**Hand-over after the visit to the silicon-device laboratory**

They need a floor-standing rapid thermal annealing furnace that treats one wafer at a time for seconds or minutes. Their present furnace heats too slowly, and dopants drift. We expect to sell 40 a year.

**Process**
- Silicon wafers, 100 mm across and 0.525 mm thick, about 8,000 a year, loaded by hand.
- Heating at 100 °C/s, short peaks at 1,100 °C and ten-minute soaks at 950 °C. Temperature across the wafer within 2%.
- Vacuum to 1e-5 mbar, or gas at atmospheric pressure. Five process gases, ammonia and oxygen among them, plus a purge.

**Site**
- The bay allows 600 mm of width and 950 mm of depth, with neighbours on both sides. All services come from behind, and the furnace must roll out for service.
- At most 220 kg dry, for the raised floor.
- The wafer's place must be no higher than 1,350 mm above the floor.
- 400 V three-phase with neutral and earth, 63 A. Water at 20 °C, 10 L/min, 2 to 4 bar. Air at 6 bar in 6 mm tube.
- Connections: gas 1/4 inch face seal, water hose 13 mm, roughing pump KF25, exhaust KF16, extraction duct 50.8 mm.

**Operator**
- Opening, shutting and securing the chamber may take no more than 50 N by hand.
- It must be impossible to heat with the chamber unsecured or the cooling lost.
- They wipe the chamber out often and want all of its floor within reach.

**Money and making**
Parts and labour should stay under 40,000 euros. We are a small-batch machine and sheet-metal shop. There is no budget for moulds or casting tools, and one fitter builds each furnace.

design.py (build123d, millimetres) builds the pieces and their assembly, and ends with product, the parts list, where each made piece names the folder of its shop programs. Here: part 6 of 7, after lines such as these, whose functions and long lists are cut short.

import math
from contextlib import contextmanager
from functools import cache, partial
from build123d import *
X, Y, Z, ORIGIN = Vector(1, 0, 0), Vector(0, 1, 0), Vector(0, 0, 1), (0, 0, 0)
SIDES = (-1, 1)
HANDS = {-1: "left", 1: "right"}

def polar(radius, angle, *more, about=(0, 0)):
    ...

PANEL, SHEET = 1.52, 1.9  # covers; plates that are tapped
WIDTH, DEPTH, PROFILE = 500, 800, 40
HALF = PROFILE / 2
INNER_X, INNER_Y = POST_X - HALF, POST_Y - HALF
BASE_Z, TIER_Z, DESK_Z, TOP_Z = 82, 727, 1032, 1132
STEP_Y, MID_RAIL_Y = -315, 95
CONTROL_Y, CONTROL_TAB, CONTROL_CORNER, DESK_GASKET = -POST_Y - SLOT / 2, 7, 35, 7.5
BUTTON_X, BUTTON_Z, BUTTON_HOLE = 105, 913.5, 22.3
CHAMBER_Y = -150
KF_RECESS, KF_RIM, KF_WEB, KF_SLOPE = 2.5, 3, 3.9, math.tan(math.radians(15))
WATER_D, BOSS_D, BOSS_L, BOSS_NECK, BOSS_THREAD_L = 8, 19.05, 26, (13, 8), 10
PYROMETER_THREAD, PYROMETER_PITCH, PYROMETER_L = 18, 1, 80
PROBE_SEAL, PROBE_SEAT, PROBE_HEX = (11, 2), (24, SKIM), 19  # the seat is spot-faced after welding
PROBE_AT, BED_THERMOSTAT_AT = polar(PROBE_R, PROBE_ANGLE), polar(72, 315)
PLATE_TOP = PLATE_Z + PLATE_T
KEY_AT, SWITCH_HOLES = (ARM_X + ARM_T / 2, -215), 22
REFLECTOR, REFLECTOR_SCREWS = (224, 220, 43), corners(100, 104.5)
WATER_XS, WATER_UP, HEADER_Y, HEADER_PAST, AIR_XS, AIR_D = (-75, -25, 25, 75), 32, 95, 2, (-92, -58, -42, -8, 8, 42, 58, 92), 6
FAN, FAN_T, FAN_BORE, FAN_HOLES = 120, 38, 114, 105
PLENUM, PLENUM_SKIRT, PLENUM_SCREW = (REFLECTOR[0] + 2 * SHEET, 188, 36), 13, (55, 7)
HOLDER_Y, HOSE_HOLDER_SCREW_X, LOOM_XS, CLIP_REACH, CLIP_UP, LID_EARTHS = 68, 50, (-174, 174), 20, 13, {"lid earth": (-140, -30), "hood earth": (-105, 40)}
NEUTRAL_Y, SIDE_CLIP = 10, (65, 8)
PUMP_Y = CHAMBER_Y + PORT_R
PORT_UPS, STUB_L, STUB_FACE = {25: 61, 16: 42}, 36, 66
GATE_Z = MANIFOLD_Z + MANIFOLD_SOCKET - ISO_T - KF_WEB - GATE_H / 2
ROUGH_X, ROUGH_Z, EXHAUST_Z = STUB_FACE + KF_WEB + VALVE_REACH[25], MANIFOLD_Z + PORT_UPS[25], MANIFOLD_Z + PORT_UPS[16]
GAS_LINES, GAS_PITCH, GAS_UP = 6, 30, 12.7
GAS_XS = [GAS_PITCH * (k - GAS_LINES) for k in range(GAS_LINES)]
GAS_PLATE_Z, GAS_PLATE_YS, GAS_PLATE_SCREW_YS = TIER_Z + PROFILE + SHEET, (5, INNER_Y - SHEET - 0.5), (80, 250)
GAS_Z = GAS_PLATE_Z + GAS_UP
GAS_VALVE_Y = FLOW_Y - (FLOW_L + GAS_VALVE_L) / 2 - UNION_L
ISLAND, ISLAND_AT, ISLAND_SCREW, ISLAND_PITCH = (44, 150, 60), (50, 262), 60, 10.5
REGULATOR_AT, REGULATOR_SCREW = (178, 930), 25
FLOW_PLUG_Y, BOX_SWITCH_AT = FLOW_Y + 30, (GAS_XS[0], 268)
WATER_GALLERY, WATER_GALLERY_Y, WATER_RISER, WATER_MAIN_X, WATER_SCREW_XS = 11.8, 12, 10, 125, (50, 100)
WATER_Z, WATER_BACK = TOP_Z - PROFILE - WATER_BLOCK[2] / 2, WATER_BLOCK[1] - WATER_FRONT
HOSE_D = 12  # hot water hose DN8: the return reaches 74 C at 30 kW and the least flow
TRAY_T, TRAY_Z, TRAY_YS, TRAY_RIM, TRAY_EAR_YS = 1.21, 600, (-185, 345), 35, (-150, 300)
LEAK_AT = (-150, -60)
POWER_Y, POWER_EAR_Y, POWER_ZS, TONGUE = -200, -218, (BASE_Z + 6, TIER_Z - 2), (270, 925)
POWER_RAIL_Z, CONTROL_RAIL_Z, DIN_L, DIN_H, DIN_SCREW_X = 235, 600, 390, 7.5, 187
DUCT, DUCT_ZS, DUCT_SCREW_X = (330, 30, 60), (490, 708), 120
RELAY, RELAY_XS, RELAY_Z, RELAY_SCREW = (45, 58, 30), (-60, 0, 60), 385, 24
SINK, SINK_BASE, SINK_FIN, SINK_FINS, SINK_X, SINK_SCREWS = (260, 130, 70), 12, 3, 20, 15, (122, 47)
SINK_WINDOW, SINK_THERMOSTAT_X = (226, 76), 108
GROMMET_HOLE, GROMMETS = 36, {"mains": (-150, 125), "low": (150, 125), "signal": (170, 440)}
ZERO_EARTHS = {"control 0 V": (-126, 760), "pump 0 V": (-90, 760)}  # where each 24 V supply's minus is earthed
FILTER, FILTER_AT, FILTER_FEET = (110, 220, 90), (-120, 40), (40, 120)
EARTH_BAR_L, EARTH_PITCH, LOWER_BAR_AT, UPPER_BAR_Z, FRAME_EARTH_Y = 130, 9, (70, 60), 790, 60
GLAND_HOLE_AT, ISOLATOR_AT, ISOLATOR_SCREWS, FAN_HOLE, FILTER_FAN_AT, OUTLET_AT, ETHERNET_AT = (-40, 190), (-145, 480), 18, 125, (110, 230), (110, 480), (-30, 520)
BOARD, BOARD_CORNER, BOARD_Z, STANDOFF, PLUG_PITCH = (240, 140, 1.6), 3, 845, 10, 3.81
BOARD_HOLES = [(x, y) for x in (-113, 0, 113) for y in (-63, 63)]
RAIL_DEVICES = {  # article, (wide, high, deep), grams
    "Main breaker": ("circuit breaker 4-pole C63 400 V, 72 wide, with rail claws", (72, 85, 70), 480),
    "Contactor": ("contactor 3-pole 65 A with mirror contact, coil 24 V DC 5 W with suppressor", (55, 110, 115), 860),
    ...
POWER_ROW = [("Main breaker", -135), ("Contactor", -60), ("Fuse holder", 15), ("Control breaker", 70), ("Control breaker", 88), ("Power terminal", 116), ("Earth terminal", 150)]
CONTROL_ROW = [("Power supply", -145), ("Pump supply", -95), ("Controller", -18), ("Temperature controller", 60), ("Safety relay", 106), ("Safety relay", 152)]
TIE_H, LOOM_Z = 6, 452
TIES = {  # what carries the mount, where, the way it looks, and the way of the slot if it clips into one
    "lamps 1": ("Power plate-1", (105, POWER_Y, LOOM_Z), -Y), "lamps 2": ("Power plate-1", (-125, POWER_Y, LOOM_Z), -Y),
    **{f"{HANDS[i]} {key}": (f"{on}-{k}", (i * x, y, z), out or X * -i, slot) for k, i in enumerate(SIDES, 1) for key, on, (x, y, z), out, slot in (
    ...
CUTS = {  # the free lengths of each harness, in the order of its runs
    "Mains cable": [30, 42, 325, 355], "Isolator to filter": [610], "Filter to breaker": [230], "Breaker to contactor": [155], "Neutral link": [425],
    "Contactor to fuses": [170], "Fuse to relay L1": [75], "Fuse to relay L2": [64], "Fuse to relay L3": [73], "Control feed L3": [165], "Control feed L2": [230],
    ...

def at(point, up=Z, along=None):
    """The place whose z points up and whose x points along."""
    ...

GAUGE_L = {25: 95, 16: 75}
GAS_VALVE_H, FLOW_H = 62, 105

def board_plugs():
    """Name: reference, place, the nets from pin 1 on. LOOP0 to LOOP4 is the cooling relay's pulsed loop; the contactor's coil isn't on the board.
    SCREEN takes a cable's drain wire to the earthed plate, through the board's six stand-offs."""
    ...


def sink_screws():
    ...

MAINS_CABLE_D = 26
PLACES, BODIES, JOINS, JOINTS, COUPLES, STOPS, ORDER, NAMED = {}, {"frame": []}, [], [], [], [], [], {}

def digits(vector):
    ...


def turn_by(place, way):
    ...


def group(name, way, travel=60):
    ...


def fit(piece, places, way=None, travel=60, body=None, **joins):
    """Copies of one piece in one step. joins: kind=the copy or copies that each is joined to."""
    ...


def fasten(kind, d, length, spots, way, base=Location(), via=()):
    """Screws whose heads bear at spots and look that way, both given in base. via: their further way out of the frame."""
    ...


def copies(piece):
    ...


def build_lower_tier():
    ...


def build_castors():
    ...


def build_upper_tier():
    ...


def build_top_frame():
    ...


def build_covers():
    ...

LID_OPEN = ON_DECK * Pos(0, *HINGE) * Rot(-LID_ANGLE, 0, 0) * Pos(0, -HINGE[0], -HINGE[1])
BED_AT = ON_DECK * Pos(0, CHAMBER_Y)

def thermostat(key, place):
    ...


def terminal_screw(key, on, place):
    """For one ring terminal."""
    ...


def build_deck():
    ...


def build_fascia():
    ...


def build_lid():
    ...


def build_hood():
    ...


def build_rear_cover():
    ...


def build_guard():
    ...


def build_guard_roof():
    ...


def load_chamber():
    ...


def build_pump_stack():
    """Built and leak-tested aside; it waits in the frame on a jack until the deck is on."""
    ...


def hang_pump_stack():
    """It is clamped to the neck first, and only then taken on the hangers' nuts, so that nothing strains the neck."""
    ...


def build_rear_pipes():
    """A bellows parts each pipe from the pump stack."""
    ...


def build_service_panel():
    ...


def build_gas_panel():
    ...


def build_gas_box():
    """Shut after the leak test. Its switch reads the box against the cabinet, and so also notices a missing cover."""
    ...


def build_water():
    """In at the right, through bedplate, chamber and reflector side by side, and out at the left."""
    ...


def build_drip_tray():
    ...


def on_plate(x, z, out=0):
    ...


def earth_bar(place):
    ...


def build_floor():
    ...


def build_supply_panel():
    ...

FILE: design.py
def build_power_plate():
    with group("power plate", Z, 700):
        plate = fit("Power plate", Pos(0, POWER_Y + SHEET))
        for key, spot in ZERO_EARTHS.items():
            fit("Clinch nut M5", on_plate(*spot) * at((0, 0, -SHEET), -Z), Y, 10, press=plate)
            terminal_screw(key, plate, on_plate(*spot))
        fit("Large grommet", [on_plate(*spot) for spot in GROMMETS.values()], -Y, 10, snap=plate)
        for z, row in ((POWER_RAIL_Z, POWER_ROW), (CONTROL_RAIL_Z, CONTROL_ROW)):
            hat = fit("DIN rail", on_plate(0, z), -Y)
            fasten("Button", 4, 6, [(i * DIN_SCREW_X, 0, 1) for i in SIDES], Z, on_plate(0, z))
            for piece, x in row:
                NAMED[fit(piece, on_plate(x, z), -Y, 20, snap=hat)] = x, z
            fit("Rail end stop", [on_plate(x + side * (RAIL_DEVICES[piece][1][0] / 2 + 3), z) for side, (piece, x) in zip(SIDES, (row[0], row[-1]))], -Y, 20, snap=hat)
        for z in DUCT_ZS:
            fit("Cable duct", on_plate(0, z), -Y)
            fasten("Button", 4, 6, [(i * DUCT_SCREW_X, 0, 2) for i in SIDES], Z, on_plate(0, z))
        earth_bar(at((0, POWER_Y + SHEET, UPPER_BAR_Z), Y))
        tie_mounts("Power plate")
        face = on_plate(0, BOARD_Z)
        fit("Board standoff", [face * Pos(*hole) for hole in BOARD_HOLES], -Y, 10)
        fit("Interface board", face * Pos(0, 0, STANDOFF), -Y)
        fasten("Cap", 3, 6, [(*hole, STANDOFF + BOARD[2]) for hole in BOARD_HOLES], Z, face)
    for side in SIDES:
        fasten("Button", 5, 12, [(side * (INNER_X - SHEET), POWER_EAR_Y, z) for z in (BASE_Z + HALF, TIER_Z - HALF)], X * -side)
    fit("Heat sink", on_plate(SINK_X, RELAY_Z, -SHEET), Y)
    fasten("Button", 4, 8, [(x, POWER_Y, z) for x, z in sink_screws()], -Y)
    fit("Thyristor relay", [on_plate(x, RELAY_Z, -SHEET) for x in RELAY_XS], -Y)
    fasten("Button", 4, 10, [(x, POWER_Y + SHEET - 4, RELAY_Z + j * RELAY_SCREW) for x in RELAY_XS for j in SIDES], -Y)
    thermostat("sink thermostat", on_plate(SINK_THERMOSTAT_X, RELAY_Z, -SHEET) * Rot(0, 0, 90))


def close_ducts():
    for k, z in enumerate(DUCT_ZS, 1):
        fit("Duct cover", on_plate(0, z), [-Y * 75, -Z * 60, -Y * 100], snap=f"Cable duct-{k}")


# ======== Wiring
# 400 V 3N, 43.5 A a phase: gland, isolator, filter, breaker C63, contactor, fuses 50 A, thyristor relays, lamp loom, four lamps a phase.
# 230 V, two breakers C6: the supply of 24 V 10 A for the board, and that of 24 V 5 A for the turbo pump (110 W).
# 24 V, 4.7 A, from the board's seven fused rails, each by the cable that has its plug's name in board_plugs(): controller, temperature controller,
#   safety relays, valve island, water valve, five flow controllers, gauges, pyrometer, four fans, buttons and switches.
# Both leads of the contactor's coil pass both safety relays. The stop relay watches stop button, lid switch and one hook's sensor in each of its two
#   channels, and also feeds the valve island; the cooling relay watches a pulsed loop through water flow, lamp air and the thermostats of bedplate,
#   chamber wall, reflector and heat sink. Each stays off after a trip until the reset button is pressed with the contactor open (S34), and each
#   reports to the controller (+24V_SAFE, COOLING_OK), which then ends the recipe.
# The minus of each 24 V supply is earthed at one stud. Analogue signals and the bus run in screened twisted pairs, with the screens earthed at the board.
# Air, 6 bar: regulator, valve island, then locks, vacuum valves and gas valves. Water, 10 L/min: bedplate, chamber and reflector side by side.

HARNESSES, PLUGS = [], board_plugs()
PHASES, LAMP_AMPS, MAINS_AMPS, EARTH = {"L1": "brown", "L2": "black", "L3": "grey"}, 43.5, 44.2, "green-yellow"
MAINS = {"N": "blue", **PHASES}
CORES = ["brown", "blue", "white", "black", "grey", "pink", "violet", "orange"]


def tie_mounts(*carriers):
    for key, (on, spot, out, *slot) in TIES.items():
        if on[:-2] in carriers:
            NAMED[key] = fit("Slot tie mount", at(spot, out, *slot), out, 10, snap=on) if slot else fit("Adhesive tie mount", at(spot, out), out, 10, glue=on)


def build_holds():
    tie_mounts("Step post", "Rear post", "Upper side rail", "Top side rail", "Water manifold", "Rear cover")


def harness(name, ends, runs, wires=(), cables=(), holds=None, covers=None):
    """Each run lists its ends, holds and points; its free lengths come from CUTS. covers: by the last name of the run that has one."""
    cuts = iter(CUTS.get(name, ()))

    def via(run):
        return [entry for stop in run[:-1] for entry in ((stop, next(cuts, 0)) if isinstance(stop, str) else (digits(stop),))] + [run[-1]]

    HARNESSES.append({"name": name, "after": "@guard", "ends": ends, "holds": holds or {}, "wires": [*wires], "cables": [*cables],
                      "runs": [{"via": via(run), **({"cover": covers[run[-1]]} if run[-1] in (covers or ()) else {})} for run in runs]})


def end(on, by, spot, out, row=None, **words):
    return {"on": on, "by": by, "at": digits(spot), "out": digits(out), **({"row": digits(row)} if row else {}), **words}


def plug(name, **words):
    return {"board": "Interface board-1", "ref": PLUGS[name][0], "keyed": "a label; coding keys on the supply and on the safety relays' plugs", **words}


def clamps(device, side, across=0, pitch=5, out=38):
    """The terminals on top of a rail device (side 1), or under it."""
    x, z = NAMED[device]
    return end(device, "ferrule", (x + across, POWER_Y - out, z + side * RAIL_DEVICES[device[:-2]][1][1] / 2), Z * side, X, pitch=pitch)


def named_end(key, by, spot=ORIGIN, out=Z, row=None, **words):
    on, place = NAMED[key]
    return end(on, by, (place * Pos(spot)).position, turn_by(place, out), row and turn_by(place, row), **words)


def ring_end(key, out):
    return named_end(key, "ring M5", out=out, row=Z)


def tab_end(key):
    return named_end(key, "spade 6.3", (12, 0, 6.6), X, Y)


def thermostat_end(key):
    return named_end(key, "spade 6.3", (0, 0, 19), Z, Y, pitch=10)


def bar_end(upper, way):
    """way: the terminal's number, from the bar's middle."""
    x = way * EARTH_PITCH
    spot, out = ((x, POWER_Y + SHEET + 14, UPPER_BAR_Z), Y) if upper else ((LOWER_BAR_AT[0] + x, LOWER_BAR_AT[1], BASE_Z + 14), Z)
    return end(f"Earth bar-{1 + upper}", "ferrule", spot, out, X, pitch=EARTH_PITCH)


def fork(spot, along, **words):
    return {"at": digits(spot), "along": digits(along), **words}

def tie(key, d, along):
    """d: of the bundle."""
    _, spot, out, *_ = TIES[key]
    return fork(Vector(spot) + out * (TIE_H + d / 2), along, tie=NAMED[key])


def on_lid(x, y, up):
    return (LID_OPEN * Pos(x, y, PLATE_TOP + up)).position


def lid_fork(x, y, up, along=Y, **words):
    return fork(on_lid(x, y, up), turn_by(LID_OPEN, along), **words)


def loop_clips(piece, x):
    return {"frame clip": fork((x, MID_RAIL_Y, TOP_Z - PROFILE - CLIP_UP), Y, by=f"{piece}-1"), "lid clip": lid_fork(x, HOLDER_Y, CLIP_UP, by=f"{piece}-2")}


def hinge_loop(x):
    return "frame clip", (x, 200, 1052), (x, 248, 1095), (x, 195, 1148), "lid clip"


def link(name, first, second, nets, size, amps=0, *way, holds=None):
    """Wires side by side from one row of terminals to another. nets: their colours by their names."""
    harness(name, {"a": first, "b": second}, [["a", *way, "b"]], [[net, f"a.{k}", f"b.{k}", f"{size} {colour}", amps] for k, (net, colour) in enumerate(nets.items(), 1)],
            holds=holds, covers={"b": "ties"} if len(nets) > 3 else None)


def bond(name, first, second, *way, size="2.5 mm2 flex", holds=None):
    link(f"{name} earth", first, second, {"PE": EARTH}, size, 0, *way, holds=holds)


def plug_wires(name, to, first=1, count=None, size="0.5 mm2 blue", amps=0.1):
    """From a board's plug, from pin first on."""
    return [[net, f"{name}.{first + k}", f"{to}.{k + 1}", size, amps] for k, net in enumerate(PLUGS[name][2][first - 1:][:count])]


def plug_cable(name, to, amps=0.1):
    nets = PLUGS[name][2]
    cores = [[net, str(k), str(k), "bare drain wire", 0] if net == "SCREEN" else [net, str(k), str(k), CORES[k - 1], amps] for k, net in enumerate(nets, 1)]
    kind = "screened thermocouple K cable" if "TC_PLUS" in nets else "screened twisted pair cable" if "SCREEN" in nets else "cable"
    size = 0.5 if {"+24V_SAFE", "VALVE"} & {*nets} else 0.25
    return {"kind": f"{len(nets) - nets.count('SCREEN')}x{size} {kind}", "from": name, "to": to, "cores": cores}


def air_hose(d=4, bore=2.5):
    return {"kind": f"black PU hose {d}x{bore}", "d": d}


WATER_HOSE = {"kind": f"black EPDM hose {HOSE_D}x{WATER_D} for hot water, textile-reinforced, 10 bar at 120 C", "d": HOSE_D}


def tube(name, first, second, *way, hose=air_hose(), holds=None):
    harness(name, {"a": first, "b": second}, [["a", *way, "b"]], cables=[{**hose, "from": "a", "to": "b"}], holds=holds)


def wire_mains():
    def stage(nets, tag):
        return {f"{net}{tag}": colour for net, colour in nets.items()}

    def isolator(side):
        return end("Isolator body-1", "ferrule", (ISOLATOR_AT[0], 320, ISOLATOR_AT[1] + side * 42), Z * side, X, pitch=18)

    def mains_filter(side):
        return end("Mains filter-1", "ferrule", (FILTER_AT[0], FILTER_AT[1] + side * FILTER[1] / 2, BASE_Z + FILTER[2] / 2), Y * side, X, pitch=18)

    (x, z), heavy, cores = GLAND_HOLE_AT, "16 mm2 flex", stage(MAINS, "_IN")
    harness("Mains cable", {"site": {"by": "open", "at": [x, DEPTH / 2, z], "out": digits(-Y)}, "strip": fork((x, INNER_Y - 30, z), -Y, by="strip"), "switch": isolator(-1), "bar": bar_end(False, 0)},
            [["site", "gland", "strip"], ["strip", (x - 15, 270, z + 40), (-130, 305, 350), "switch"], ["strip", (20, 200, z), (70, 85, 160), "bar"]],
            [*[[net, f"strip.{k}", f"switch.{k}", f"{heavy} {colour}", MAINS_AMPS] for k, (net, colour) in enumerate(cores.items(), 1)], ["PE", "strip.5", "bar.1", f"{heavy} {EARTH}"]],
            [{"kind": "5x16 rubber cable", "d": MAINS_CABLE_D, "from": "site", "to": "strip",
              "cores": [[net, str(k), str(k), colour, MAINS_AMPS * (net[0] == "L")] for k, (net, colour) in enumerate({**cores, "PE": EARTH}.items(), 1)]}],
            {"gland": fork((x, INNER_Y + 11, z), Y, by="Cable gland body-1")}, {"switch": "sleeve"})
    link("Isolator to filter", isolator(1), mains_filter(1), stage(MAINS, "_ON"), heavy, MAINS_AMPS, (-145, 280, 578), (-140, 235, 520), (-125, 230, 190))
    link("Filter to breaker", mains_filter(-1), clamps("Main breaker-1", -1, 0, 18, 45), stage(MAINS, "_F"), heavy, MAINS_AMPS, (-148, -170, 124), (-148, -205, 124), (-140, -240, 145))
    link("Breaker to contactor", clamps("Main breaker-1", 1, 9, 18), clamps("Contactor-1", 1, 0, 17), PHASES, heavy, MAINS_AMPS, (-122, -238, 325), (-93, -240, 345), (-64, -238, 328))
    link("Neutral link", clamps("Main breaker-1", 1, -27), clamps("Power terminal-1", 1, -7, out=32), {"N": "blue"}, heavy, LAMP_AMPS,
         (-160, -245, 335), (-110, -262, 368), (70, -262, 362), (109, -240, 320))
    link("Contactor to fuses", clamps("Contactor-1", -1, 0, 17), clamps("Fuse holder-1", -1, 0, 27), stage(PHASES, "_K"), heavy, LAMP_AMPS, (-55, -240, 135), (-22, -242, 115), (10, -240, 135))
    for k, (x, (net, colour)) in enumerate(zip(RELAY_XS, PHASES.items())):
        link(f"Fuse to relay {net}", clamps("Fuse holder-1", 1, 27 * (k - 1)), end(f"Thyristor relay-{k + 1}", "ferrule", (x + 14, POWER_Y - 18, RELAY_Z - RELAY[1] / 2), -Z),
             {f"{net}_S": colour}, "10 mm2 silicone", LAMP_AMPS)
    for k, net in enumerate(("L3", "L2")):
        link(f"Control feed {net}", clamps("Contactor-1", 1, 17 - 17 * k, out=64), clamps(f"Control breaker-{k + 1}", 1, out=46), {net: PHASES[net]}, "6 mm2 silicone", 1.5,
             (-25 - 14 * k, -268, 320 + 16 * k), (52 + 14 * k, -262, 318 + 16 * k))
    feeds = [[net, start, f"{supply}.{pin}", f"1.5 mm2 {colour}", amps] for k, supply in enumerate(("board", "pump"), 1)
             for pin, (net, start, colour, amps) in enumerate(((f"L_{supply.upper()}", f"breaker {k}.1", "black", 1.5), ("N", f"neutral.{k}", "blue", 1.5), ("PE", f"earth.{k}", EARTH, 0)), 1)]
    starts = {"breaker 1": clamps("Control breaker-1", -1), "breaker 2": clamps("Control breaker-2", -1),
              "neutral": clamps("Power terminal-1", -1, 0, 8, 24), "earth": clamps("Earth terminal-1", -1, -10, 7, 16)}
    harness("Supply feeds", {**starts, "board": clamps("Power supply-1", -1, -5, 7), "pump": clamps("Pump supply-1", -1, 5, 7)},
            [*[[key, "t1"] for key in starts], ["t1", "t2", (-185, -214, 185), (-192, -218, 235), "t3", (-188, -218, 460), "duct"],
             ["duct", (-150, -236, 505), "board"], ["duct", (-105, -234, 488), (-90, -238, 505), "pump"]], feeds,
            holds={"t1": tie("supplies 1", 9, X), "t2": tie("supplies 2", 9, X), "t3": tie("supplies 3", 9, Z), "duct": fork((-166, -228, 486), X)}, covers={"duct": "ties"})


def wire_lamps():
    x, size = LOOM_XS[0], "10 mm2 silicone"
    relays = {net: end(f"Thyristor relay-{k}", "ferrule", (across - 14, POWER_Y - 18, RELAY_Z + RELAY[1] / 2), Z) for k, (across, net) in enumerate(zip(RELAY_XS, PHASES), 1)}
    harness("Lamp loom",
            {**relays, "N": clamps("Power terminal-1", 1, 4, 9, 16), "PE": clamps("Earth terminal-1", 1, out=16), "lid": ring_end("lid earth", Vector(-0.6, 0.8)),
             **{f"bar {key}": named_end(f"bar {key}", "ring M5", drawn=NAMED[f"bar {key}"][0]) for key in PHASES}, "bar N2": ring_end("bar N2", Y), "bar N1": ring_end("bar N1", Vector(0.6, 0.8))},
            [["N", (135, -216, 350), (135, -216, 425), "t1"], ["PE", (150, -216, 420), "t1"], ["t1", "f1"], ["L3", "f1"], ["f1", "f2"], ["L2", "f2"], ["f2", "t2"], ["L1", "t2"],
             ["t2", (-185, -250, 470), (-196, -265, 540), "t3", (-196, -268, 790), "t4", (-230, -240, 1050), "t5", *hinge_loop(x)],
             ["lid clip", "lid"], ["lid clip", "f4"], ["f4", "bar L3"], ["f4", "f5"], ["f5", "bar L2"], ["f5", on_lid(-206, -190, 70), "bar L1"],
             ["lid clip", on_lid(-140, NEUTRAL_Y, CLIP_UP), "cross", on_lid(165, NEUTRAL_Y + 6, 26), "f6"], ["f6", "bar N2"], ["f6", on_lid(219, -55, 30), "bar N1"]],
            [*[[f"{net}_LAMPS", f"{net}.1", f"bar {net}.1", f"{size} {colour}", LAMP_AMPS] for net, colour in PHASES.items()],
             *[["N", f"N.{k}", f"bar N{k}.1", f"{size} blue", LAMP_AMPS / 2] for k in (1, 2)], ["PE", "PE.1", "lid.1", f"{size} {EARTH}"]],
            holds={"t1": tie("lamps 1", 14, X), "f1": fork((12, -216, LOOM_Z), X), "f2": fork((-48, -216, LOOM_Z), X), "t2": tie("lamps 2", 20, X),
                   "t3": tie("left riser", 20, Z), "t4": tie("left post", 20, Z), "t5": tie("left top", 20, Y), **loop_clips("Loom clip", x),
                   "f4": lid_fork(-203, -55, 70), "f5": lid_fork(-206, -120, 72), "f6": lid_fork(205, -12, 32, Vector(polar(1, 115))),
                   "cross": lid_fork(0, NEUTRAL_Y, CLIP_UP, X, by="Neutral clip-1")}, covers={"lid clip": "sleeve"})


def wire_earths():
    bond("Filter", bar_end(False, -4), end("Mains filter-1", "ferrule", (FILTER_AT[0] + FILTER[0] / 2, 20, 120), X), (20, 45, 130), size="10 mm2 flex")
    bond("Frame", bar_end(False, 5), ring_end("frame earth", -Y), (135, 60, 150), (190, 60, 150), size="10 mm2 flex")
    bond("Rail", bar_end(False, 2), clamps("Earth terminal-1", -1, 10, out=30), (100, 20, 135), (150, -150, 125), (152, -205, 125), (158, -230, 155), size="16 mm2 flex")
    bond("Upper bar", bar_end(False, 3), bar_end(True, 5), (115, 25, 160), (190, -150, 190), "t1", "t2", (197, -192, TRAY_Z - 5), (197, -192, TRAY_Z + 40), "t3", (150, -160, 755), (70, -150, 785),
         size="10 mm2 flex", holds={f"t{k}": tie(f"bond {k}", 6, Z) for k in (1, 2, 3)})
    bond("Supply panel", bar_end(False, -2), tab_end("supply panel"), (48, 90, 115), (25, 250, 95), (15, 340, 170))
    bond("Lower left panel", bar_end(False, -5), tab_end("lower left panel"), (-20, 60, 170), (-120, 40, 180), (-215, 10, 200))
    bond("Lower right panel", bar_end(False, 4), tab_end("lower right panel"), (125, 75, 185), (185, 40, 190), (225, 5, 210))
    bond("Front panel", clamps("Earth terminal-1", -1, -8, out=32), tab_end("front panel"), (120, -270, 110), "t1", (-70, -330, 120), (-10, -380, 210), holds={"t1": tie("front earth", 4, X)})
    bond("Upper left panel", bar_end(True, -5), tab_end("upper left panel"), (-70, -160, 795), (-160, -90, 830), (-200, 10, 885), (-230, 30, 880))
    bond("Upper right panel", bar_end(True, 4), tab_end("upper right panel"), (60, -150, 815), (170, -125, 850), (200, 10, 895), (230, 30, 880))
    bond("Control panel", bar_end(True, -4), tab_end("control panel"), (-60, -155, 772), (-140, -170, 775), (-165, -250, 780), (-150, -320, 775), (-160, -360, 780))
    bond("Deck", bar_end(True, -3), ring_end("deck earth", Vector(-0.6, -0.8)), (-50, -160, 830), (-105, -180, 1000), (-140, -180, 1100), size="10 mm2 flex")
    bond("Fascia", bar_end(True, -2), tab_end("fascia"), (-22, -168, 830), (-60, -172, 935), (-105, -250, 1000))
    for key, supply, across, slot in (("control 0 V", "Power supply-1", 15, -130), ("pump 0 V", "Pump supply-1", 5, -90)):
        link(f"{key.title()} earth", clamps(supply, 1, across, out=18), ring_end(key, -Y), {"GND>PE" if "control" in key else "0V_PUMP>PE": EARTH}, "1.5 mm2 flex", 0,
             *through_duct(slot, DUCT_ZS[1], -218)[::-1])
    tabs = ("service panel", "rear cover", "guard", "guard roof")
    harness("Rear earths", {"bar": bar_end(True, 1.5), **{key: tab_end(key) for key in tabs}},
            [["bar", (30, -142, 780), (120, -135, 765), (185, -60, 770), "t1", (205, 280, 800), "t2"], ["t2", (215, 335, 1040), (195, 345, 1075), tabs[0]], ["t2", (208, 308, 1020), "t3"],
             ["t3", (190, 315, 1140), tabs[1]], ["t3", (194, 315, 1150), (203, 375, 1170), tabs[2]], ["t3", (195, 303, 1150), (205, 312, 1335), tabs[3]]],
            [["PE", f"bar.{k}", f"{key}.1", f"2.5 mm2 flex {EARTH}"] for k, key in enumerate(tabs, 1)],
            holds={"t1": tie("rear earth 1", 9, Y), "t2": tie("rear earth 2", 9, Z), "t3": tie("rear earth 3", 8, Z)}, covers={"t2": "ties"})
    bond("Hood", ring_end("hood earth", -X), tab_end("hood"), on_lid(-140, 40, 25), on_lid(-130, 50, 70), on_lid(-120, 75, 70), size="2.5 mm2 silicone")


def through_duct(x, z, y=-238):
    return (x, y, z + DUCT[1] / 2 + 4), (x, y, z - DUCT[1] / 2 - 2)


def wire_controls():
    low, high = DUCT_ZS
    for name, device, across, slot, amps in (("Inputs", "Controller-1", -22, -50, 1), ("Outputs", "Controller-1", 18, -10, 0.4),
                                             ("Stop relay", "Safety relay-1", 0, 110, 0.4), ("Cooling relay", "Safety relay-2", 0, 150, 0.1)):
        harness(name, {name: plug(name), "unit": clamps(device, 1, across, 4)}, [[name, (PLUGS[name][1][0] + 10, -258, 782), *through_duct(slot, high), "unit"]], plug_wires(name, "unit", amps=amps),
                covers={"unit": "ties"})
    for name, device, across, slot in (("Bus", "Controller-1", 32, 10), ("Heat control", "Temperature controller-1", -2, 50)):
        harness(name, {name: plug(name, exit=digits(-Z)), "unit": clamps(device, 1, across, 4, 26)}, [[name, *through_duct(slot, high, -226), "unit"]],
                cables=[plug_cable(name, "unit", 0.2)])
    direct = {"+24V": "red", "GND": "blue"}
    link("Supply", clamps("Power supply-1", 1, 15, 7, 50), plug("Supply"), direct, "1.5 mm2", 4.1, *through_duct(-130, high, -250)[::-1], (-138, -232, 850), (-122, -252, 892))
    link("Turbo supply", clamps("Pump supply-1", 1, -12, 7, 22), end("Turbo pump foot-1", "M12 power 4", (-80, PUMP_Y - 16, 715), -X, Y), {"+24V_PUMP": "red", "0V_PUMP": "blue"}, "1.5 mm2", 4.6,
         *through_duct(-110, high, -226)[::-1], (-142, -226, 748), (-160, -170, 745), (-150, -105, 718))
    harness("Coil", {"controller": clamps("Controller-1", -1, 48, out=50), "stop": clamps("Safety relay-1", -1, 4, out=50), "cooling": clamps("Safety relay-2", -1, -2, out=50),
                     "coil": clamps("Contactor-1", 1, -14, 8, 85)},
            [["cooling", (150, -250, low + 15), (135, -250, low), "f1"], ["stop", (110, -250, low + 15), "f1"], ["f1", "f2"], ["controller", (30, -250, low + 15), "f2"],
             ["f2", (-55, -250, low), (-70, -250, low - 15), (-74, -282, 400), "coil"]],
            [[net, first, second, "0.75 mm2 blue", 0.2] for net, first, second in (
                ("HEAT", "controller.1", "cooling.1"), ("COOLED", "cooling.2", "stop.1"), ("COIL_A1", "stop.2", "coil.1"),
                ("COIL_A2", "coil.2", "stop.3"), ("COIL_RETURN", "stop.4", "cooling.3"), ("GND", "cooling.4", "controller.2"))],
            holds={"f1": fork((90, -250, low), X), "f2": fork((10, -250, low), X)})
    starts = ("Relays", "Sink thermostat", "Mirror contact", "Filter fan")
    gates = {f"gate {k}": end(f"Thyristor relay-{k}", "ferrule", (x + 14, POWER_Y + SHEET - RELAY[2], RELAY_Z + 18), -Y, X, pitch=6) for k, x in enumerate(RELAY_XS, 1)}

    def drop(slot):
        return (slot + 12, -232, low - 3), (slot, -238, low - 18), (slot, -248, 425)

    harness("Power controls", {**{name: plug(name) for name in starts}, **gates, "sink": thermostat_end("sink thermostat"), "mirror": clamps("Contactor-1", 1, 14, 8, 85),
                               "strip": fork(Vector(tie("controls", 9, Z)["at"]) - Z * 16, -Z, by="strip"),
                               "fan": end("Filter fan-1", "lead", (FILTER_FAN_AT[0] + 50, 315, FILTER_FAN_AT[1] + FAN_HOLE / 2), Z, X)},
            [*[[name, "f1"] for name in starts], ["f1", (190, -275, 768), "t1", (194, -240, 610), "t2", "strip"], ["strip", (180, -225, low + 3), "f2"], ["f2", *drop(110), "sink"],
             ["f2", "f3"], ["f3", *drop(70), "gate 3"], ["f3", "f4"], ["f4", *drop(10), "gate 2"], ["f4", "f5"], ["f5", *drop(-50), "gate 1"], ["f5", *drop(-30)[:2], (-42, -284, 390), "mirror"],
             ["strip", (188, -225, 470), (178, -212, 445), (177, -185, 445), "t3", "t4", "fan"]],
            [*[[net, f"strip.{k + 1}", f"gate {k // 2 + 1}.{k % 2 + 1}", f"0.25 mm2 {CORES[k]}", 0.1] for k, net in enumerate(PLUGS["Relays"][2][:-1])],
             *plug_wires("Sink thermostat", "sink"), *plug_wires("Mirror contact", "mirror"), *plug_wires("Filter fan", "fan", amps=0.25)], [plug_cable("Relays", "strip")],
            holds={"f1": fork((140, -286, 798), X), "t1": tie("right riser", 9, Z), "t2": tie("controls", 9, Z), "t3": tie("fan 1", 3, Y), "t4": tie("fan 2", 3, Y),
                   **{f"f{k}": fork((x, -230, low), X) for k, x in enumerate((140, 100, 40, 0), 2)}}, covers=dict.fromkeys(("f2", "f3", "f4", "f5", *gates), "twisted"))
    x, z = NAMED["Controller-1"]
    harness("Network", {"a": end("Controller-1", "RJ45", (x + 30, POWER_Y - DIN_H - 75, z - 15), -Y, X), "b": end("Ethernet socket-1", "RJ45", (ETHERNET_AT[0], INNER_Y - 14, ETHERNET_AT[1]), -Y, X)},
            [["a", (45, -345, 555), (140, -310, 455), (165, -230, 437), (165, -170, 437), "t1", "t2", "b"]], cables=[{"kind": "Cat6 cable", "d": 6, "from": "a", "to": "b"}],
            holds={"t1": tie("network 1", 6, Y), "t2": tie("network 2", 6, Y)})
    blocks = {key: end(on, "ferrule", (k * BUTTON_X, CONTROL_Y + PANEL + 44, BUTTON_Z), Y, X, pitch=7)
              for key, on, k in (("stop", "Emergency stop contacts-1", 0), ("reset", "Contact block-1", -1), ("twin", "Contact block-2", 1))}
    harness("Buttons", {"Buttons": plug("Buttons"), **blocks}, [["Buttons", "f"], ["f", (20, -312, 910), "stop"], ["f", (20, -308, 895), (-85, -308, 905), "reset"], ["f", "twin"]],
            [wire for k, key in enumerate(blocks) for wire in plug_wires("Buttons", key, 4 * k + 1, 4)], holds={"f": fork((58, -285, 900), Y)})


def wire_sensors():
    sight = Vector(polar(1, -45))
    for name, unit, *way in (
            ("Wide range gauge", end("Wide range gauge-1", "M8 5", (-145, PUMP_Y - 29, ROUGH_Z), -Y, X), (-85, -272, 925), (-125, -235, 975)),
            ("Capacitance gauge", end("Capacitance gauge-1", "M8 5", (0, PUMP_Y - STUB_FACE - KF_WEB - GAUGE_L[16], EXHAUST_Z), -Y, X), (-3, -292, 938)),
            ("Left lock", named_end("left lock", "lead", (0, 0, -44), -Z), (-50, -262, 930), (-44, -280, 1075)),
            ("Right lock", named_end("right lock", "lead", (0, 0, -44), -Z), (20, -258, 930), (42, -280, 1075)),
            ("Left hook", named_end("left hook", "lead"), (-104, -265, 940), (-150, -250, 1010), (-170, -198, 1085)),
            ("Right hook", named_end("right hook", "lead"), (84, -255, 945), (146, -198, 1085)),
            ("Thermocouple", end("Thermocouple feedthrough-1", "lead", (BED_AT * Pos(*PROBE_AT, PROBE_SEAT[1] - 30)).position, -Z), (10, -272, 905), (13, -262, 1000), (-35, -215, 1060)),
            ("Pyrometer", end("Pyrometer-1", "lead", (BED_AT * Pos(sight * 11 - Z * (PYROMETER_L - 9))).position, sight), (28, -278, 905), (36, -256, 1030), (38, -215, 1073)),
            ("Bed thermostat", thermostat_end("bed thermostat"), (40, -280, 885), (46, -280, 1000), (51, -225, 1085)),
            ("Lid switch", end("Lid switch-1", "lead", (*KEY_AT, TOP_Z - 96), -Z), (105, -265, 920), (175, -235, 990)),
            ("Leak switch", end("Leak switch-1", "lead", (*LEAK_AT, TRAY_Z + TRAY_T + 26), Z), (-130, -254, 820), (-152, -225, 815), (-180, -100, 760), (-160, -62, 680)),
            ("Turbo", end("Turbo pump foot-1", "M8 4", (-80, PUMP_Y - 16, 750), -X, Y), (-125, -268, 805), (-158, -225, 798), (-152, -125, 762))):
        harness(name, {name: plug(name), "unit": unit}, [[name, *way, "unit"]], cables=[plug_cable(name, "unit")])
    meters = {f"Gas {k}": end(f"Flow controller case-{k}", "M8 5", (x, FLOW_PLUG_Y, GAS_Z + FLOW_H), Z, X) for k, x in enumerate(GAS_XS[1:], 1)}
    units = {**meters, "Flow switch": end("Flow switch-1", "lead", (-WATER_MAIN_X, MID_RAIL_Y + WATER_BACK + 36, WATER_Z - 42), -Z), "Extraction": named_end("extraction", "lead")}
    arches = [*[[((x - 215) / 2, 255, 955 + 8 * k)] for k, x in enumerate(GAS_XS[1:])], [(-160, 195, 970)], [(-205, 245, 945), (-186, 266, 945)]]
    loom("Gas loom", units, arches, [(-188, -230, 840), "t1", (-226, 30, 795), "t2", (-220, 205, 805), "t3"],
         {"f": fork((-140, -278, 849), X), "t1": tie("left sill", 16, Y), "t2": tie("gas 1", 16, Y), "t3": tie("gas 2", 16, Z)})
    units = {"Gate": end("Gate valve actuator-1", "M8 4", (28, 112, GATE_Z - 14), X, Y), "Island": end("Valve island-1", "M12 8", (ISLAND_AT[0], ISLAND_AT[1] - ISLAND[1] / 2, 800), -Y, X)}
    loom("Valve loom", units, [[(195, 40, 840), (130, 108, 878)], [(190, 5, 825), (120, 30, 848), (55, 85, 812)]], [(200, -238, 838), "t1"],
         {"f": fork((148, -296, 849), X), "t1": tie("right sill", 10, Y)})


def loom(name, units, tails, trunk, holds):
    """Cables from their plugs to the fork f, along the trunk, and from its last hold by their tails to their units."""
    harness(name, {**{key: plug(key) for key in units}, **{f"{key} unit": unit for key, unit in units.items()}},
            [*[[key, "f"] for key in units], ["f", *trunk], *[[trunk[-1], *tail, f"{key} unit"] for key, tail in zip(units, tails)]],
            cables=[plug_cable(key, f"{key} unit", 0.3) for key in units], holds=holds, covers={trunk[-1]: "ties"})


def wire_rear():
    x, size, starts = LOOM_XS[1], "0.5 mm2 silicone blue", ("Water valve", "Guard fans", "Lid")
    fans = {key: named_end(f"{key} exhaust fan", "lead", (-side * 40, -FAN / 2, FAN_T / 2), -Y, X) for side, key in HANDS.items()}
    harness("Rear loom",
            {**{name: plug(name) for name in starts}, **fans, "valve": end("Water valve-1", "lead", (WATER_MAIN_X, MID_RAIL_Y + WATER_BACK + 36, WATER_Z - 62), -Z, Y),
             "fan": named_end("lamp fan", "lead", (FAN / 2, 42, 12), X, Y), "air": named_end("lamp air", "lead", (0, -13, -7), -Y, X), "heat": thermostat_end("lid thermostat"),
             "wall": thermostat_end("wall thermostat")},
            [*[[name, "f1"] for name in starts], ["f1", (205, -283, 885), "t1", (230, -245, 1055), "t2"], ["t2", (212, 32, 1078), "t3"],
             ["t3", (222, 205, 1030), (180, 185, 992), (135, 165, 992), "valve"], ["t3", (215, 275, 1070), (170, 325, 1110), (155, 345, 1148), "t4"],
             ["t4", "right"], ["t4", (-40, 370, 1150), "left"], ["t2", *hinge_loop(x), on_lid(160, 30, 35), on_lid(128, -30, 70), "side clip", "f2"],
             ["f2", "fan"], ["f2", on_lid(125, -135, 88), "air"], ["f2", on_lid(128, -200, 75), "f3"], ["f3", on_lid(100, -300, 42), on_lid(60, -312, 24), "heat"],
             ["f3", on_lid(85, -285, 62), on_lid(-25, -296, 58), "wall"]],
            [*plug_wires("Water valve", "valve", amps=0.35), *plug_wires("Guard fans", "left", 1, 2, amps=0.3), *plug_wires("Guard fans", "right", 3, 2, amps=0.3),
             *plug_wires("Lid", "fan", 1, 2, size, 0.8), ["LOOP0", "Lid.3", "air.1", size, 0.1], ["LAMP_AIR", "air.2", "heat.1", size, 0.1],
             ["REFLECTOR", "heat.2", "wall.1", size, 0.1], ["LOOP1", "wall.2", "Lid.4", size, 0.1]],
            holds={"f1": fork((135, -272, 874), X), "t1": tie("right post", 7, Z), "t2": tie("right top", 7, Y), "t3": tie("rear 1", 5, Y), "t4": tie("rear 2", 4, X),
                   **loop_clips("Cable clip", x), "f2": lid_fork(127, -112, 71), "f3": lid_fork(122, -250, 66),
                   "side clip": lid_fork(PLENUM[0] / 2 + CLIP_UP, CHAMBER_Y + SIDE_CLIP[0], REFLECTOR[2] + SIDE_CLIP[1] + CLIP_REACH, by="Cable clip-3")},
            covers={"t2": "ties", "t3": "ties", "t4": "sleeve", "f2": "sleeve"})


def lay_hoses():
    def port(station, side=-1):
        return end("Valve island-1", "fitting", (ISLAND_AT[0] + 9 * side, ISLAND_AT[1] + ISLAND_PITCH * (station - 5), GAS_PLATE_Z + ISLAND[2]), Z)

    def mouth(key):
        return named_end(key, "fitting")

    for k, x in enumerate(GAS_XS[::-1]):
        z = 858 + 8 * k
        tube(f"Gas pilot {k + 1}", port(k), end(f"Gas valve actuator-{GAS_LINES - k}", "fitting", (x, GAS_VALVE_Y, GAS_Z + GAS_VALVE_H), Z),
             (36, 200 + 6 * k, z - 2), (10, 190, z), (x + 12, 180, z), (x, 155, z))
    tube("Gate shut air", port(6), mouth("gate shut"), (41, 255, 920), (38, 190, 948))
    tube("Gate open air", port(6, 1), mouth("gate open"), (59, 250, 915), (50, 110, 955))
    for side, hand in HANDS.items():
        harness(f"{hand.title()} lock air", {"a1": port(7.5 + side / 2), "a2": port(7.5 + side / 2, 1), "b1": mouth(f"{hand} lock draw"), "b2": mouth(f"{hand} lock throw")},
                [["a1", "f"], ["a2", "f"], ["f", (50 + 10 * side, 265, 985), (15 + 55 * side, 185, 1028), "t"], ["t", (side * 82, -150, 1078), "b1"], ["t", (side * 68, -150, 1078), "b2"]],
                cables=[{**air_hose(), "from": f"a{k}", "to": f"b{k}"} for k in (1, 2)],
                holds={"f": fork((ISLAND_AT[0], 288 + 6 * side, 890), Z), "t": tie(f"{hand} air", 8, Y)})
    tube("Roughing air", port(9, 1), mouth("roughing valve"), (75, 285, 930), (92, 160, 1035), "t", holds={"t": tie("roughing", 4, Vector(polar(1, 130)))})
    tube("Backing air", port(10, 1), mouth("backing valve"), (75, 308, 858), (88, 260, 820), "t", (86, 28, 796), (84, -15, 765), (110, -25, 685), holds={"t": tie("backing", 4, Y)})
    tube("Air feed", end("Air regulator-1", "fitting", (REGULATOR_AT[0] - 20, INNER_Y - 23, REGULATOR_AT[1]), -X), port(11.4), (70, 335, 915), hose=air_hose(6, 4))
    for x, branch, inner, outer in zip(WATER_XS, ("reflector", "chamber", "chamber", "reflector"), ("out", "out", "in", "in"), ("return", "return", "feed", "feed")):
        tube(f"{branch.title()} {outer}", mouth(f"{branch} {inner}"), mouth(f"{branch} {outer}"), "holder", (x, 225, 1162), (x, 292, 1108), (x, 245, 1056), hose=WATER_HOSE,
             holds={"holder": lid_fork(x, HOLDER_Y, WATER_UP, by="Hose holder-1")})
    tube("Bed feed", mouth("bed feed"), mouth("bed in"), hose=WATER_HOSE)
    tube("Bed link", mouth("bed link out"), mouth("bed link in"), (-88, CHAMBER_Y, 1045), (-36, CHAMBER_Y, 1025), (15, CHAMBER_Y, 1045), hose=WATER_HOSE)
    tube("Bed return", mouth("bed out"), mouth("bed return"), (-110, -50, 1095), hose=WATER_HOSE)


def harnesses():
    for lay in (wire_mains, wire_lamps, wire_earths, wire_controls, wire_sensors, wire_rear, lay_hoses):
        lay()
    return HARNESSES


def drive(name, by, rated, peak, speed):
    return {"joint": name, "by": by, "rated": rated, "peak": peak, "speed": speed, "brake": False}


def water_way(*mouths):
    return {"of": "water", "bar": 4, "bore": WATER_D - 1, **{word: digits((NAMED[key][1] * Pos(0, 0, -3)).position) for word, key in zip(("in", "out"), mouths)}}


if __name__ == "__main__":
    for stage in (build_lower_tier, build_floor, build_castors, build_supply_panel, build_drip_tray, build_power_plate, build_upper_tier, build_service_panel,
                  build_gas_panel, build_gas_box, build_pump_stack, build_fascia, build_top_frame, build_water, build_deck, hang_pump_stack, build_rear_pipes, build_rear_cover,
                  build_lid, build_holds, build_guard, build_hood, build_guard_roof, close_ducts, build_covers, load_chamber):
        stage()
    assembly = Compound(children=[
        *copies("Lower post"),  # Lower post
        *copies("Base side rail"),  # Base side rail
        *copies("Slot nut M8"),  # Slot nut M8
        *copies("Slot nut M5"),  # Slot nut M5
        *copies("Rail connector"),  # Rail connector
        *copies("Slot nut M6"),  # Slot nut M6
        *copies("Base cross rail"),  # Base cross rail
        *copies("Lower side rail"),  # Lower side rail
        *copies("Cross rail"),  # Cross rail
        *copies("Slot tie mount"),  # Slot tie mount
        *copies("Earth plate"),  # Earth plate
        *copies("Button screw M5x12"),  # Button screw M5x12
        *copies("Floor"),  # Floor
        *copies("Mains filter"),  # Mains filter
        *copies("Button screw M4x6"),  # Button screw M4x6
        *copies("Earth bar"),  # Earth bar
        *copies("Button screw M4x8"),  # Button screw M4x8
        *copies("Adhesive tie mount"),  # Adhesive tie mount
        *copies("Castor housing"),  # Castor housing
        *copies("Castor spindle"),  # Castor spindle
        *copies("Castor pad"),  # Castor pad
        *copies("Castor thumb wheel"),  # Castor thumb wheel
        *copies("Castor wheel"),  # Castor wheel
        *copies("Castor plate"),  # Castor plate
        *copies("Button screw M8x16"),  # Button screw M8x16
        *copies("Supply panel"),  # Supply panel
        *copies("Earth tab"),  # Earth tab
        *copies("Cable gland body"),  # Cable gland body
        *copies("Cable gland locknut"),  # Cable gland locknut
        *copies("Ethernet socket"),  # Ethernet socket
        *copies("Ethernet socket nut"),  # Ethernet socket nut
        *copies("Filter fan"),  # Filter fan
        *copies("Outlet filter"),  # Outlet filter
        *copies("Isolator body"),  # Isolator body
        *copies("Isolator plate"),  # Isolator plate
        *copies("Button screw M4x12"),  # Button screw M4x12
        *copies("Isolator knob"),  # Isolator knob
        *copies("Drip tray"),  # Drip tray
        *copies("Tray front"),  # Tray front
        *copies("Tray back"),  # Tray back
        *copies("Drain pipe"),  # Drain pipe
        *copies("Leak switch"),  # Leak switch
        *copies("Power plate"),  # Power plate
        *copies("Clinch nut M5"),  # Clinch nut M5
        *copies("Earth washer"),  # Earth washer
        *copies("Button screw M5x8"),  # Button screw M5x8
        *copies("Large grommet"),  # Large grommet
        *copies("DIN rail"),  # DIN rail
        *copies("Main breaker"),  # Main breaker
        *copies("Contactor"),  # Contactor
        *copies("Fuse holder"),  # Fuse holder
        *copies("Control breaker"),  # Control breaker
        *copies("Power terminal"),  # Power terminal
        *copies("Earth terminal"),  # Earth terminal
        *copies("Rail end stop"),  # Rail end stop
        *copies("Power supply"),  # Power supply
        *copies("Pump supply"),  # Pump supply
        *copies("Controller"),  # Controller
        *copies("Temperature controller"),  # Temperature controller
        *copies("Safety relay"),  # Safety relay
        *copies("Cable duct"),  # Cable duct
        *copies("Board standoff"),  # Board standoff
        *copies("Interface board"),  # Interface board
        *copies("Cap screw M3x6"),  # Cap screw M3x6
        *copies("Heat sink"),  # Heat sink
        *copies("Thyristor relay"),  # Thyristor relay
        *copies("Button screw M4x10"),  # Button screw M4x10
        *copies("Thermostat bracket"),  # Thermostat bracket
        *copies("Thermostat body"),  # Thermostat body
        *copies("Front post"),  # Front post
        *copies("Rear post"),  # Rear post
        *copies("Upper side rail"),  # Upper side rail
        *copies("Step post"),  # Step post
        *copies("Cap screw M8x40"),  # Cap screw M8x40
        *copies("Cap screw M8x35"),  # Cap screw M8x35
        *copies("Filler strip"),  # Filler strip
        *copies("Desk link"),  # Desk link
        *copies("Cap screw M8x60"),  # Cap screw M8x60
        *copies("Slot cover"),  # Slot cover
        *copies("Control panel"),  # Control panel
        *copies("Panel gasket"),  # Panel gasket
        *copies("Stop button collar"),  # Stop button collar
        *copies("Emergency stop body"),  # Emergency stop body
        *copies("Emergency stop head"),  # Emergency stop head
        *copies("Reset button body"),  # Reset button body
        *copies("Reset button cap"),  # Reset button cap
        *copies("Twin button body"),  # Twin button body
        *copies("Start key"),  # Start key
        *copies("Stop key"),  # Stop key
        *copies("Emergency stop contacts"),  # Emergency stop contacts
        *copies("Contact block"),  # Contact block
        *copies("Desk rail"),  # Desk rail
        *copies("End cap"),  # End cap
        *copies("Service panel"),  # Service panel
        *copies("Air regulator"),  # Air regulator
        *copies("Extraction plate"),  # Extraction plate
        *copies("Extraction spigot"),  # Extraction spigot
        *copies("Gas manifold"),  # Gas manifold
        *copies("Gas nipple"),  # Gas nipple
        *copies("Manifold plug"),  # Manifold plug
        *copies("Gas filter"),  # Gas filter
        *copies("Gas line"),  # Gas line
        *copies("Gas gland"),  # Gas gland
        *copies("Gas gland nut"),  # Gas gland nut
        *copies("Gas gasket"),  # Gas gasket
        *copies("Gas union"),  # Gas union
        *copies("Gas valve body"),  # Gas valve body
        *copies("Gas valve actuator"),  # Gas valve actuator
        *copies("Needle valve"),  # Needle valve
        *copies("Flow controller block"),  # Flow controller block
        *copies("Flow controller case"),  # Flow controller case
        *copies("Gas inlet"),  # Gas inlet
        *copies("Gas plate"),  # Gas plate
        *copies("Valve island"),  # Valve island
        *copies("Gas inlet nut"),  # Gas inlet nut
        *copies("Gas box wall"),  # Gas box wall
        *copies("Gas box roof"),  # Gas box roof
        *copies("Gas box side"),  # Gas box side
        *copies("Air flow switch"),  # Air flow switch
        *copies("Manifold body"),  # Manifold body
        *copies("Centering ring DN40"),  # Centering ring DN40
        *copies("Centering seal DN40"),  # Centering seal DN40
        *copies("KF25 stub"),  # KF25 stub
        *copies("KF16 stub"),  # KF16 stub
        *copies("Hanger plate"),  # Hanger plate
        *copies("Manifold flange"),  # Manifold flange
        *copies("Centering ring DN63"),  # Centering ring DN63
        *copies("Centering seal DN63"),  # Centering seal DN63
        *copies("Centering collar DN63"),  # Centering collar DN63
        *copies("Gate valve body"),  # Gate valve body
        *copies("Gate valve actuator"),  # Gate valve actuator
        *copies("Gate valve gate"),  # Gate valve gate
        *copies("Air elbow"),  # Air elbow
        *copies("Centering ring DN25"),  # Centering ring DN25
        *copies("Centering seal DN25"),  # Centering seal DN25
        *copies("Wide range gauge"),  # Wide range gauge
        *copies("Clamp half KF25"),  # Clamp half KF25
        *copies("Cap screw M5x20"),  # Cap screw M5x20
        *copies("Centering ring DN16"),  # Centering ring DN16
        *copies("Centering seal DN16"),  # Centering seal DN16
        *copies("Capacitance gauge"),  # Capacitance gauge
        *copies("Clamp half KF16"),  # Clamp half KF16
        *copies("Check valve body"),  # Check valve body
        *copies("Check valve poppet"),  # Check valve poppet
        *copies("Turbo pump case"),  # Turbo pump case
        *copies("Turbo pump foot"),  # Turbo pump foot
        *copies("Turbo pump rotor"),  # Turbo pump rotor
        *copies("Claw clamp"),  # Claw clamp
        *copies("Backing valve body"),  # Backing valve body
        *copies("Backing valve actuator"),  # Backing valve actuator
        *copies("Backing valve poppet"),  # Backing valve poppet
        *copies("Foreline tee"),  # Foreline tee
        *copies("Bellows hose"),  # Bellows hose
        *copies("Roughing valve body"),  # Roughing valve body
        *copies("Roughing valve actuator"),  # Roughing valve actuator

        *copies("Roughing valve poppet"),  # Roughing valve poppet
        *copies("Exhaust bellows"),  # Exhaust bellows
        *copies("Fascia"),  # Fascia
        *copies("Top side rail"),  # Top side rail
        *copies("Top cross rail"),  # Top cross rail
        *copies("Water manifold"),  # Water manifold
        *copies("Gallery plug"),  # Gallery plug
        *copies("Water fitting"),  # Water fitting
        *copies("Water valve"),  # Water valve
        *copies("Cap screw M5x35"),  # Cap screw M5x35
        *copies("Water pipe"),  # Water pipe
        *copies("Hose barb"),  # Hose barb
        *copies("Flow switch"),  # Flow switch
        *copies("Loom clip"),  # Loom clip
        *copies("Cable clip"),  # Cable clip
        *copies("Deck"),  # Deck
        *copies("Bedplate"),  # Bedplate
        *copies("Inner water cover"),  # Inner water cover
        *copies("Water boss"),  # Water boss
        *copies("Outer water cover"),  # Outer water cover
        *copies("Pump neck"),  # Pump neck
        *copies("Sight seal"),  # Sight seal
        *copies("Sapphire window"),  # Sapphire window
        *copies("Pyrometer holder"),  # Pyrometer holder
        *copies("Cap screw M3x25"),  # Cap screw M3x25
        *copies("Feedthrough seal"),  # Feedthrough seal
        *copies("Thermocouple feedthrough"),  # Thermocouple feedthrough
        *copies("Water elbow"),  # Water elbow
        *copies("Pyrometer"),  # Pyrometer
        *copies("Cap screw M6x25"),  # Cap screw M6x25
        *copies("Hinge shim"),  # Hinge shim
        *copies("Hinge block"),  # Hinge block
        *copies("Catch block"),  # Catch block
        *copies("Catch roller"),  # Catch roller
        *copies("Roller washer"),  # Roller washer
        *copies("Nut M6"),  # Nut M6
        *copies("Cap screw M5x16"),  # Cap screw M5x16
        *copies("Lock cylinder body"),  # Lock cylinder body
        *copies("Lock cylinder rod"),  # Lock cylinder rod
        *copies("Lock bolt"),  # Lock bolt
        *copies("Lock block"),  # Lock block
        *copies("Cap screw M3x50"),  # Cap screw M3x50
        *copies("Sensor bracket"),  # Sensor bracket
        *copies("Hook sensor"),  # Hook sensor
        *copies("Hook sensor nut"),  # Hook sensor nut
        *copies("Hinge dowel"),  # Hinge dowel
        *copies("Lid switch"),  # Lid switch
        *copies("Cap screw M4x12"),  # Cap screw M4x12
        *copies("Cap screw M6x16"),  # Cap screw M6x16
        *copies("Clamp half KF40"),  # Clamp half KF40
        *copies("Hanger pillar"),  # Hanger pillar
        *copies("Cap screw M6x20"),  # Cap screw M6x20
        *copies("Washer M6"),  # Washer M6
        *copies("Hanger rod"),  # Hanger rod
        *copies("Foreline pipe"),  # Foreline pipe
        *copies("Foreline plate"),  # Foreline plate
        *copies("Exhaust pipe"),  # Exhaust pipe
        *copies("Exhaust plate"),  # Exhaust plate
        *copies("Rear cover"),  # Rear cover
        *copies("Chamber body"),  # Chamber body
        *copies("Chamber water cover"),  # Chamber water cover
        *copies("Window seal"),  # Window seal
        *copies("Quartz window"),  # Quartz window
        *copies("Window rim"),  # Window rim
        *copies("Window pad"),  # Window pad
        *copies("Water seal"),  # Water seal
        *copies("Chamber flange"),  # Chamber flange
        *copies("Flange water cover"),  # Flange water cover
        *copies("Arm spacer"),  # Arm spacer
        *copies("Lid plate"),  # Lid plate
        *copies("Notch cover"),  # Notch cover
        *copies("Cap screw M3x8"),  # Cap screw M3x8
        *copies("End mirror"),  # End mirror
        *copies("Left arm"),  # Left arm
        *copies("Hinge bush"),  # Hinge bush
        *copies("Hook bush"),  # Hook bush
        *copies("Stop pin"),  # Stop pin
        *copies("Button screw M6x30"),  # Button screw M6x30
        *copies("Handle bar"),  # Handle bar
        *copies("Handle collar"),  # Handle collar
        *copies("Left hook"),  # Left hook
        *copies("Right hook"),  # Right hook
        *copies("Right arm"),  # Right arm
        *copies("Pivot screw"),  # Pivot screw
        *copies("Lid switch key"),  # Lid switch key
        *copies("Hose holder"),  # Hose holder
        *copies("Cap screw M5x50"),  # Cap screw M5x50
        *copies("Button screw M5x10"),  # Button screw M5x10
        *copies("Neutral clip"),  # Neutral clip
        *copies("Bar insulator"),  # Bar insulator
        *copies("Phase bar"),  # Phase bar
        *copies("Clinch nut M3"),  # Clinch nut M3
        *copies("Cable lug"),  # Cable lug
        *copies("Neutral bar"),  # Neutral bar
        *copies("Lamp tube"),  # Lamp tube
        *copies("Lamp filament"),  # Lamp filament
        *copies("Lamp cap"),  # Lamp cap
        *copies("Lamp socket"),  # Lamp socket
        *copies("Lamp contact"),  # Lamp contact
        *copies("Cap screw M3x10"),  # Cap screw M3x10
        *copies("Reflector"),  # Reflector
        *copies("Screw plug"),  # Screw plug
        *copies("Air plenum"),  # Air plenum
        *copies("Lamp fan frame"),  # Lamp fan frame
        *copies("Lamp fan rotor"),  # Lamp fan rotor
        *copies("Fan frame"),  # Fan frame
        *copies("Fan rotor"),  # Fan rotor
        *copies("Fan guard"),  # Fan guard
        *copies("Cap screw M4x45"),  # Cap screw M4x45
        *copies("Hinge screw"),  # Hinge screw
        *copies("Spring spacer"),  # Spring spacer
        *copies("Gas spring tube"),  # Gas spring tube
        *copies("Gas spring rod"),  # Gas spring rod
        *copies("Gas spring eye"),  # Gas spring eye
        *copies("Eye screw"),  # Eye screw
        *copies("Spring pin"),  # Spring pin
        *copies("Guard"),  # Guard
        *copies("Cap screw M4x50"),  # Cap screw M4x50
        *copies("Nut M4"),  # Nut M4
        *copies("Button screw M5x14"),  # Button screw M5x14
        *copies("Hood"),  # Hood
        *copies("Hood earth tab"),  # Hood earth tab
        *copies("Hood side"),  # Hood side
        *copies("Hood lug"),  # Hood lug
        *copies("Hood baffle"),  # Hood baffle
        *copies("Side edge trim"),  # Side edge trim
        *copies("Front edge trim"),  # Front edge trim
        *copies("Guard roof"),  # Guard roof
        *copies("Duct cover"),  # Duct cover
        *copies("Panel block"),  # Panel block
        *copies("Front panel"),  # Front panel
        *copies("Recessed grip"),  # Recessed grip
        *copies("Panel screw M5x12"),  # Panel screw M5x12
        *copies("Lower side panel"),  # Lower side panel
        *copies("Upper side panel"),  # Upper side panel
        *copies("Main seal"),  # Main seal
        *copies("Gas diffuser"),  # Gas diffuser
        *copies("Vented screw"),  # Vented screw
        *copies("Thermocouple plug"),  # Thermocouple plug
        *copies("Thermocouple"),  # Thermocouple
        *copies("Pump screen"),  # Pump screen
        *copies("Wafer pin"),  # Wafer pin
        *copies("Wafer"),  # Wafer
    ])
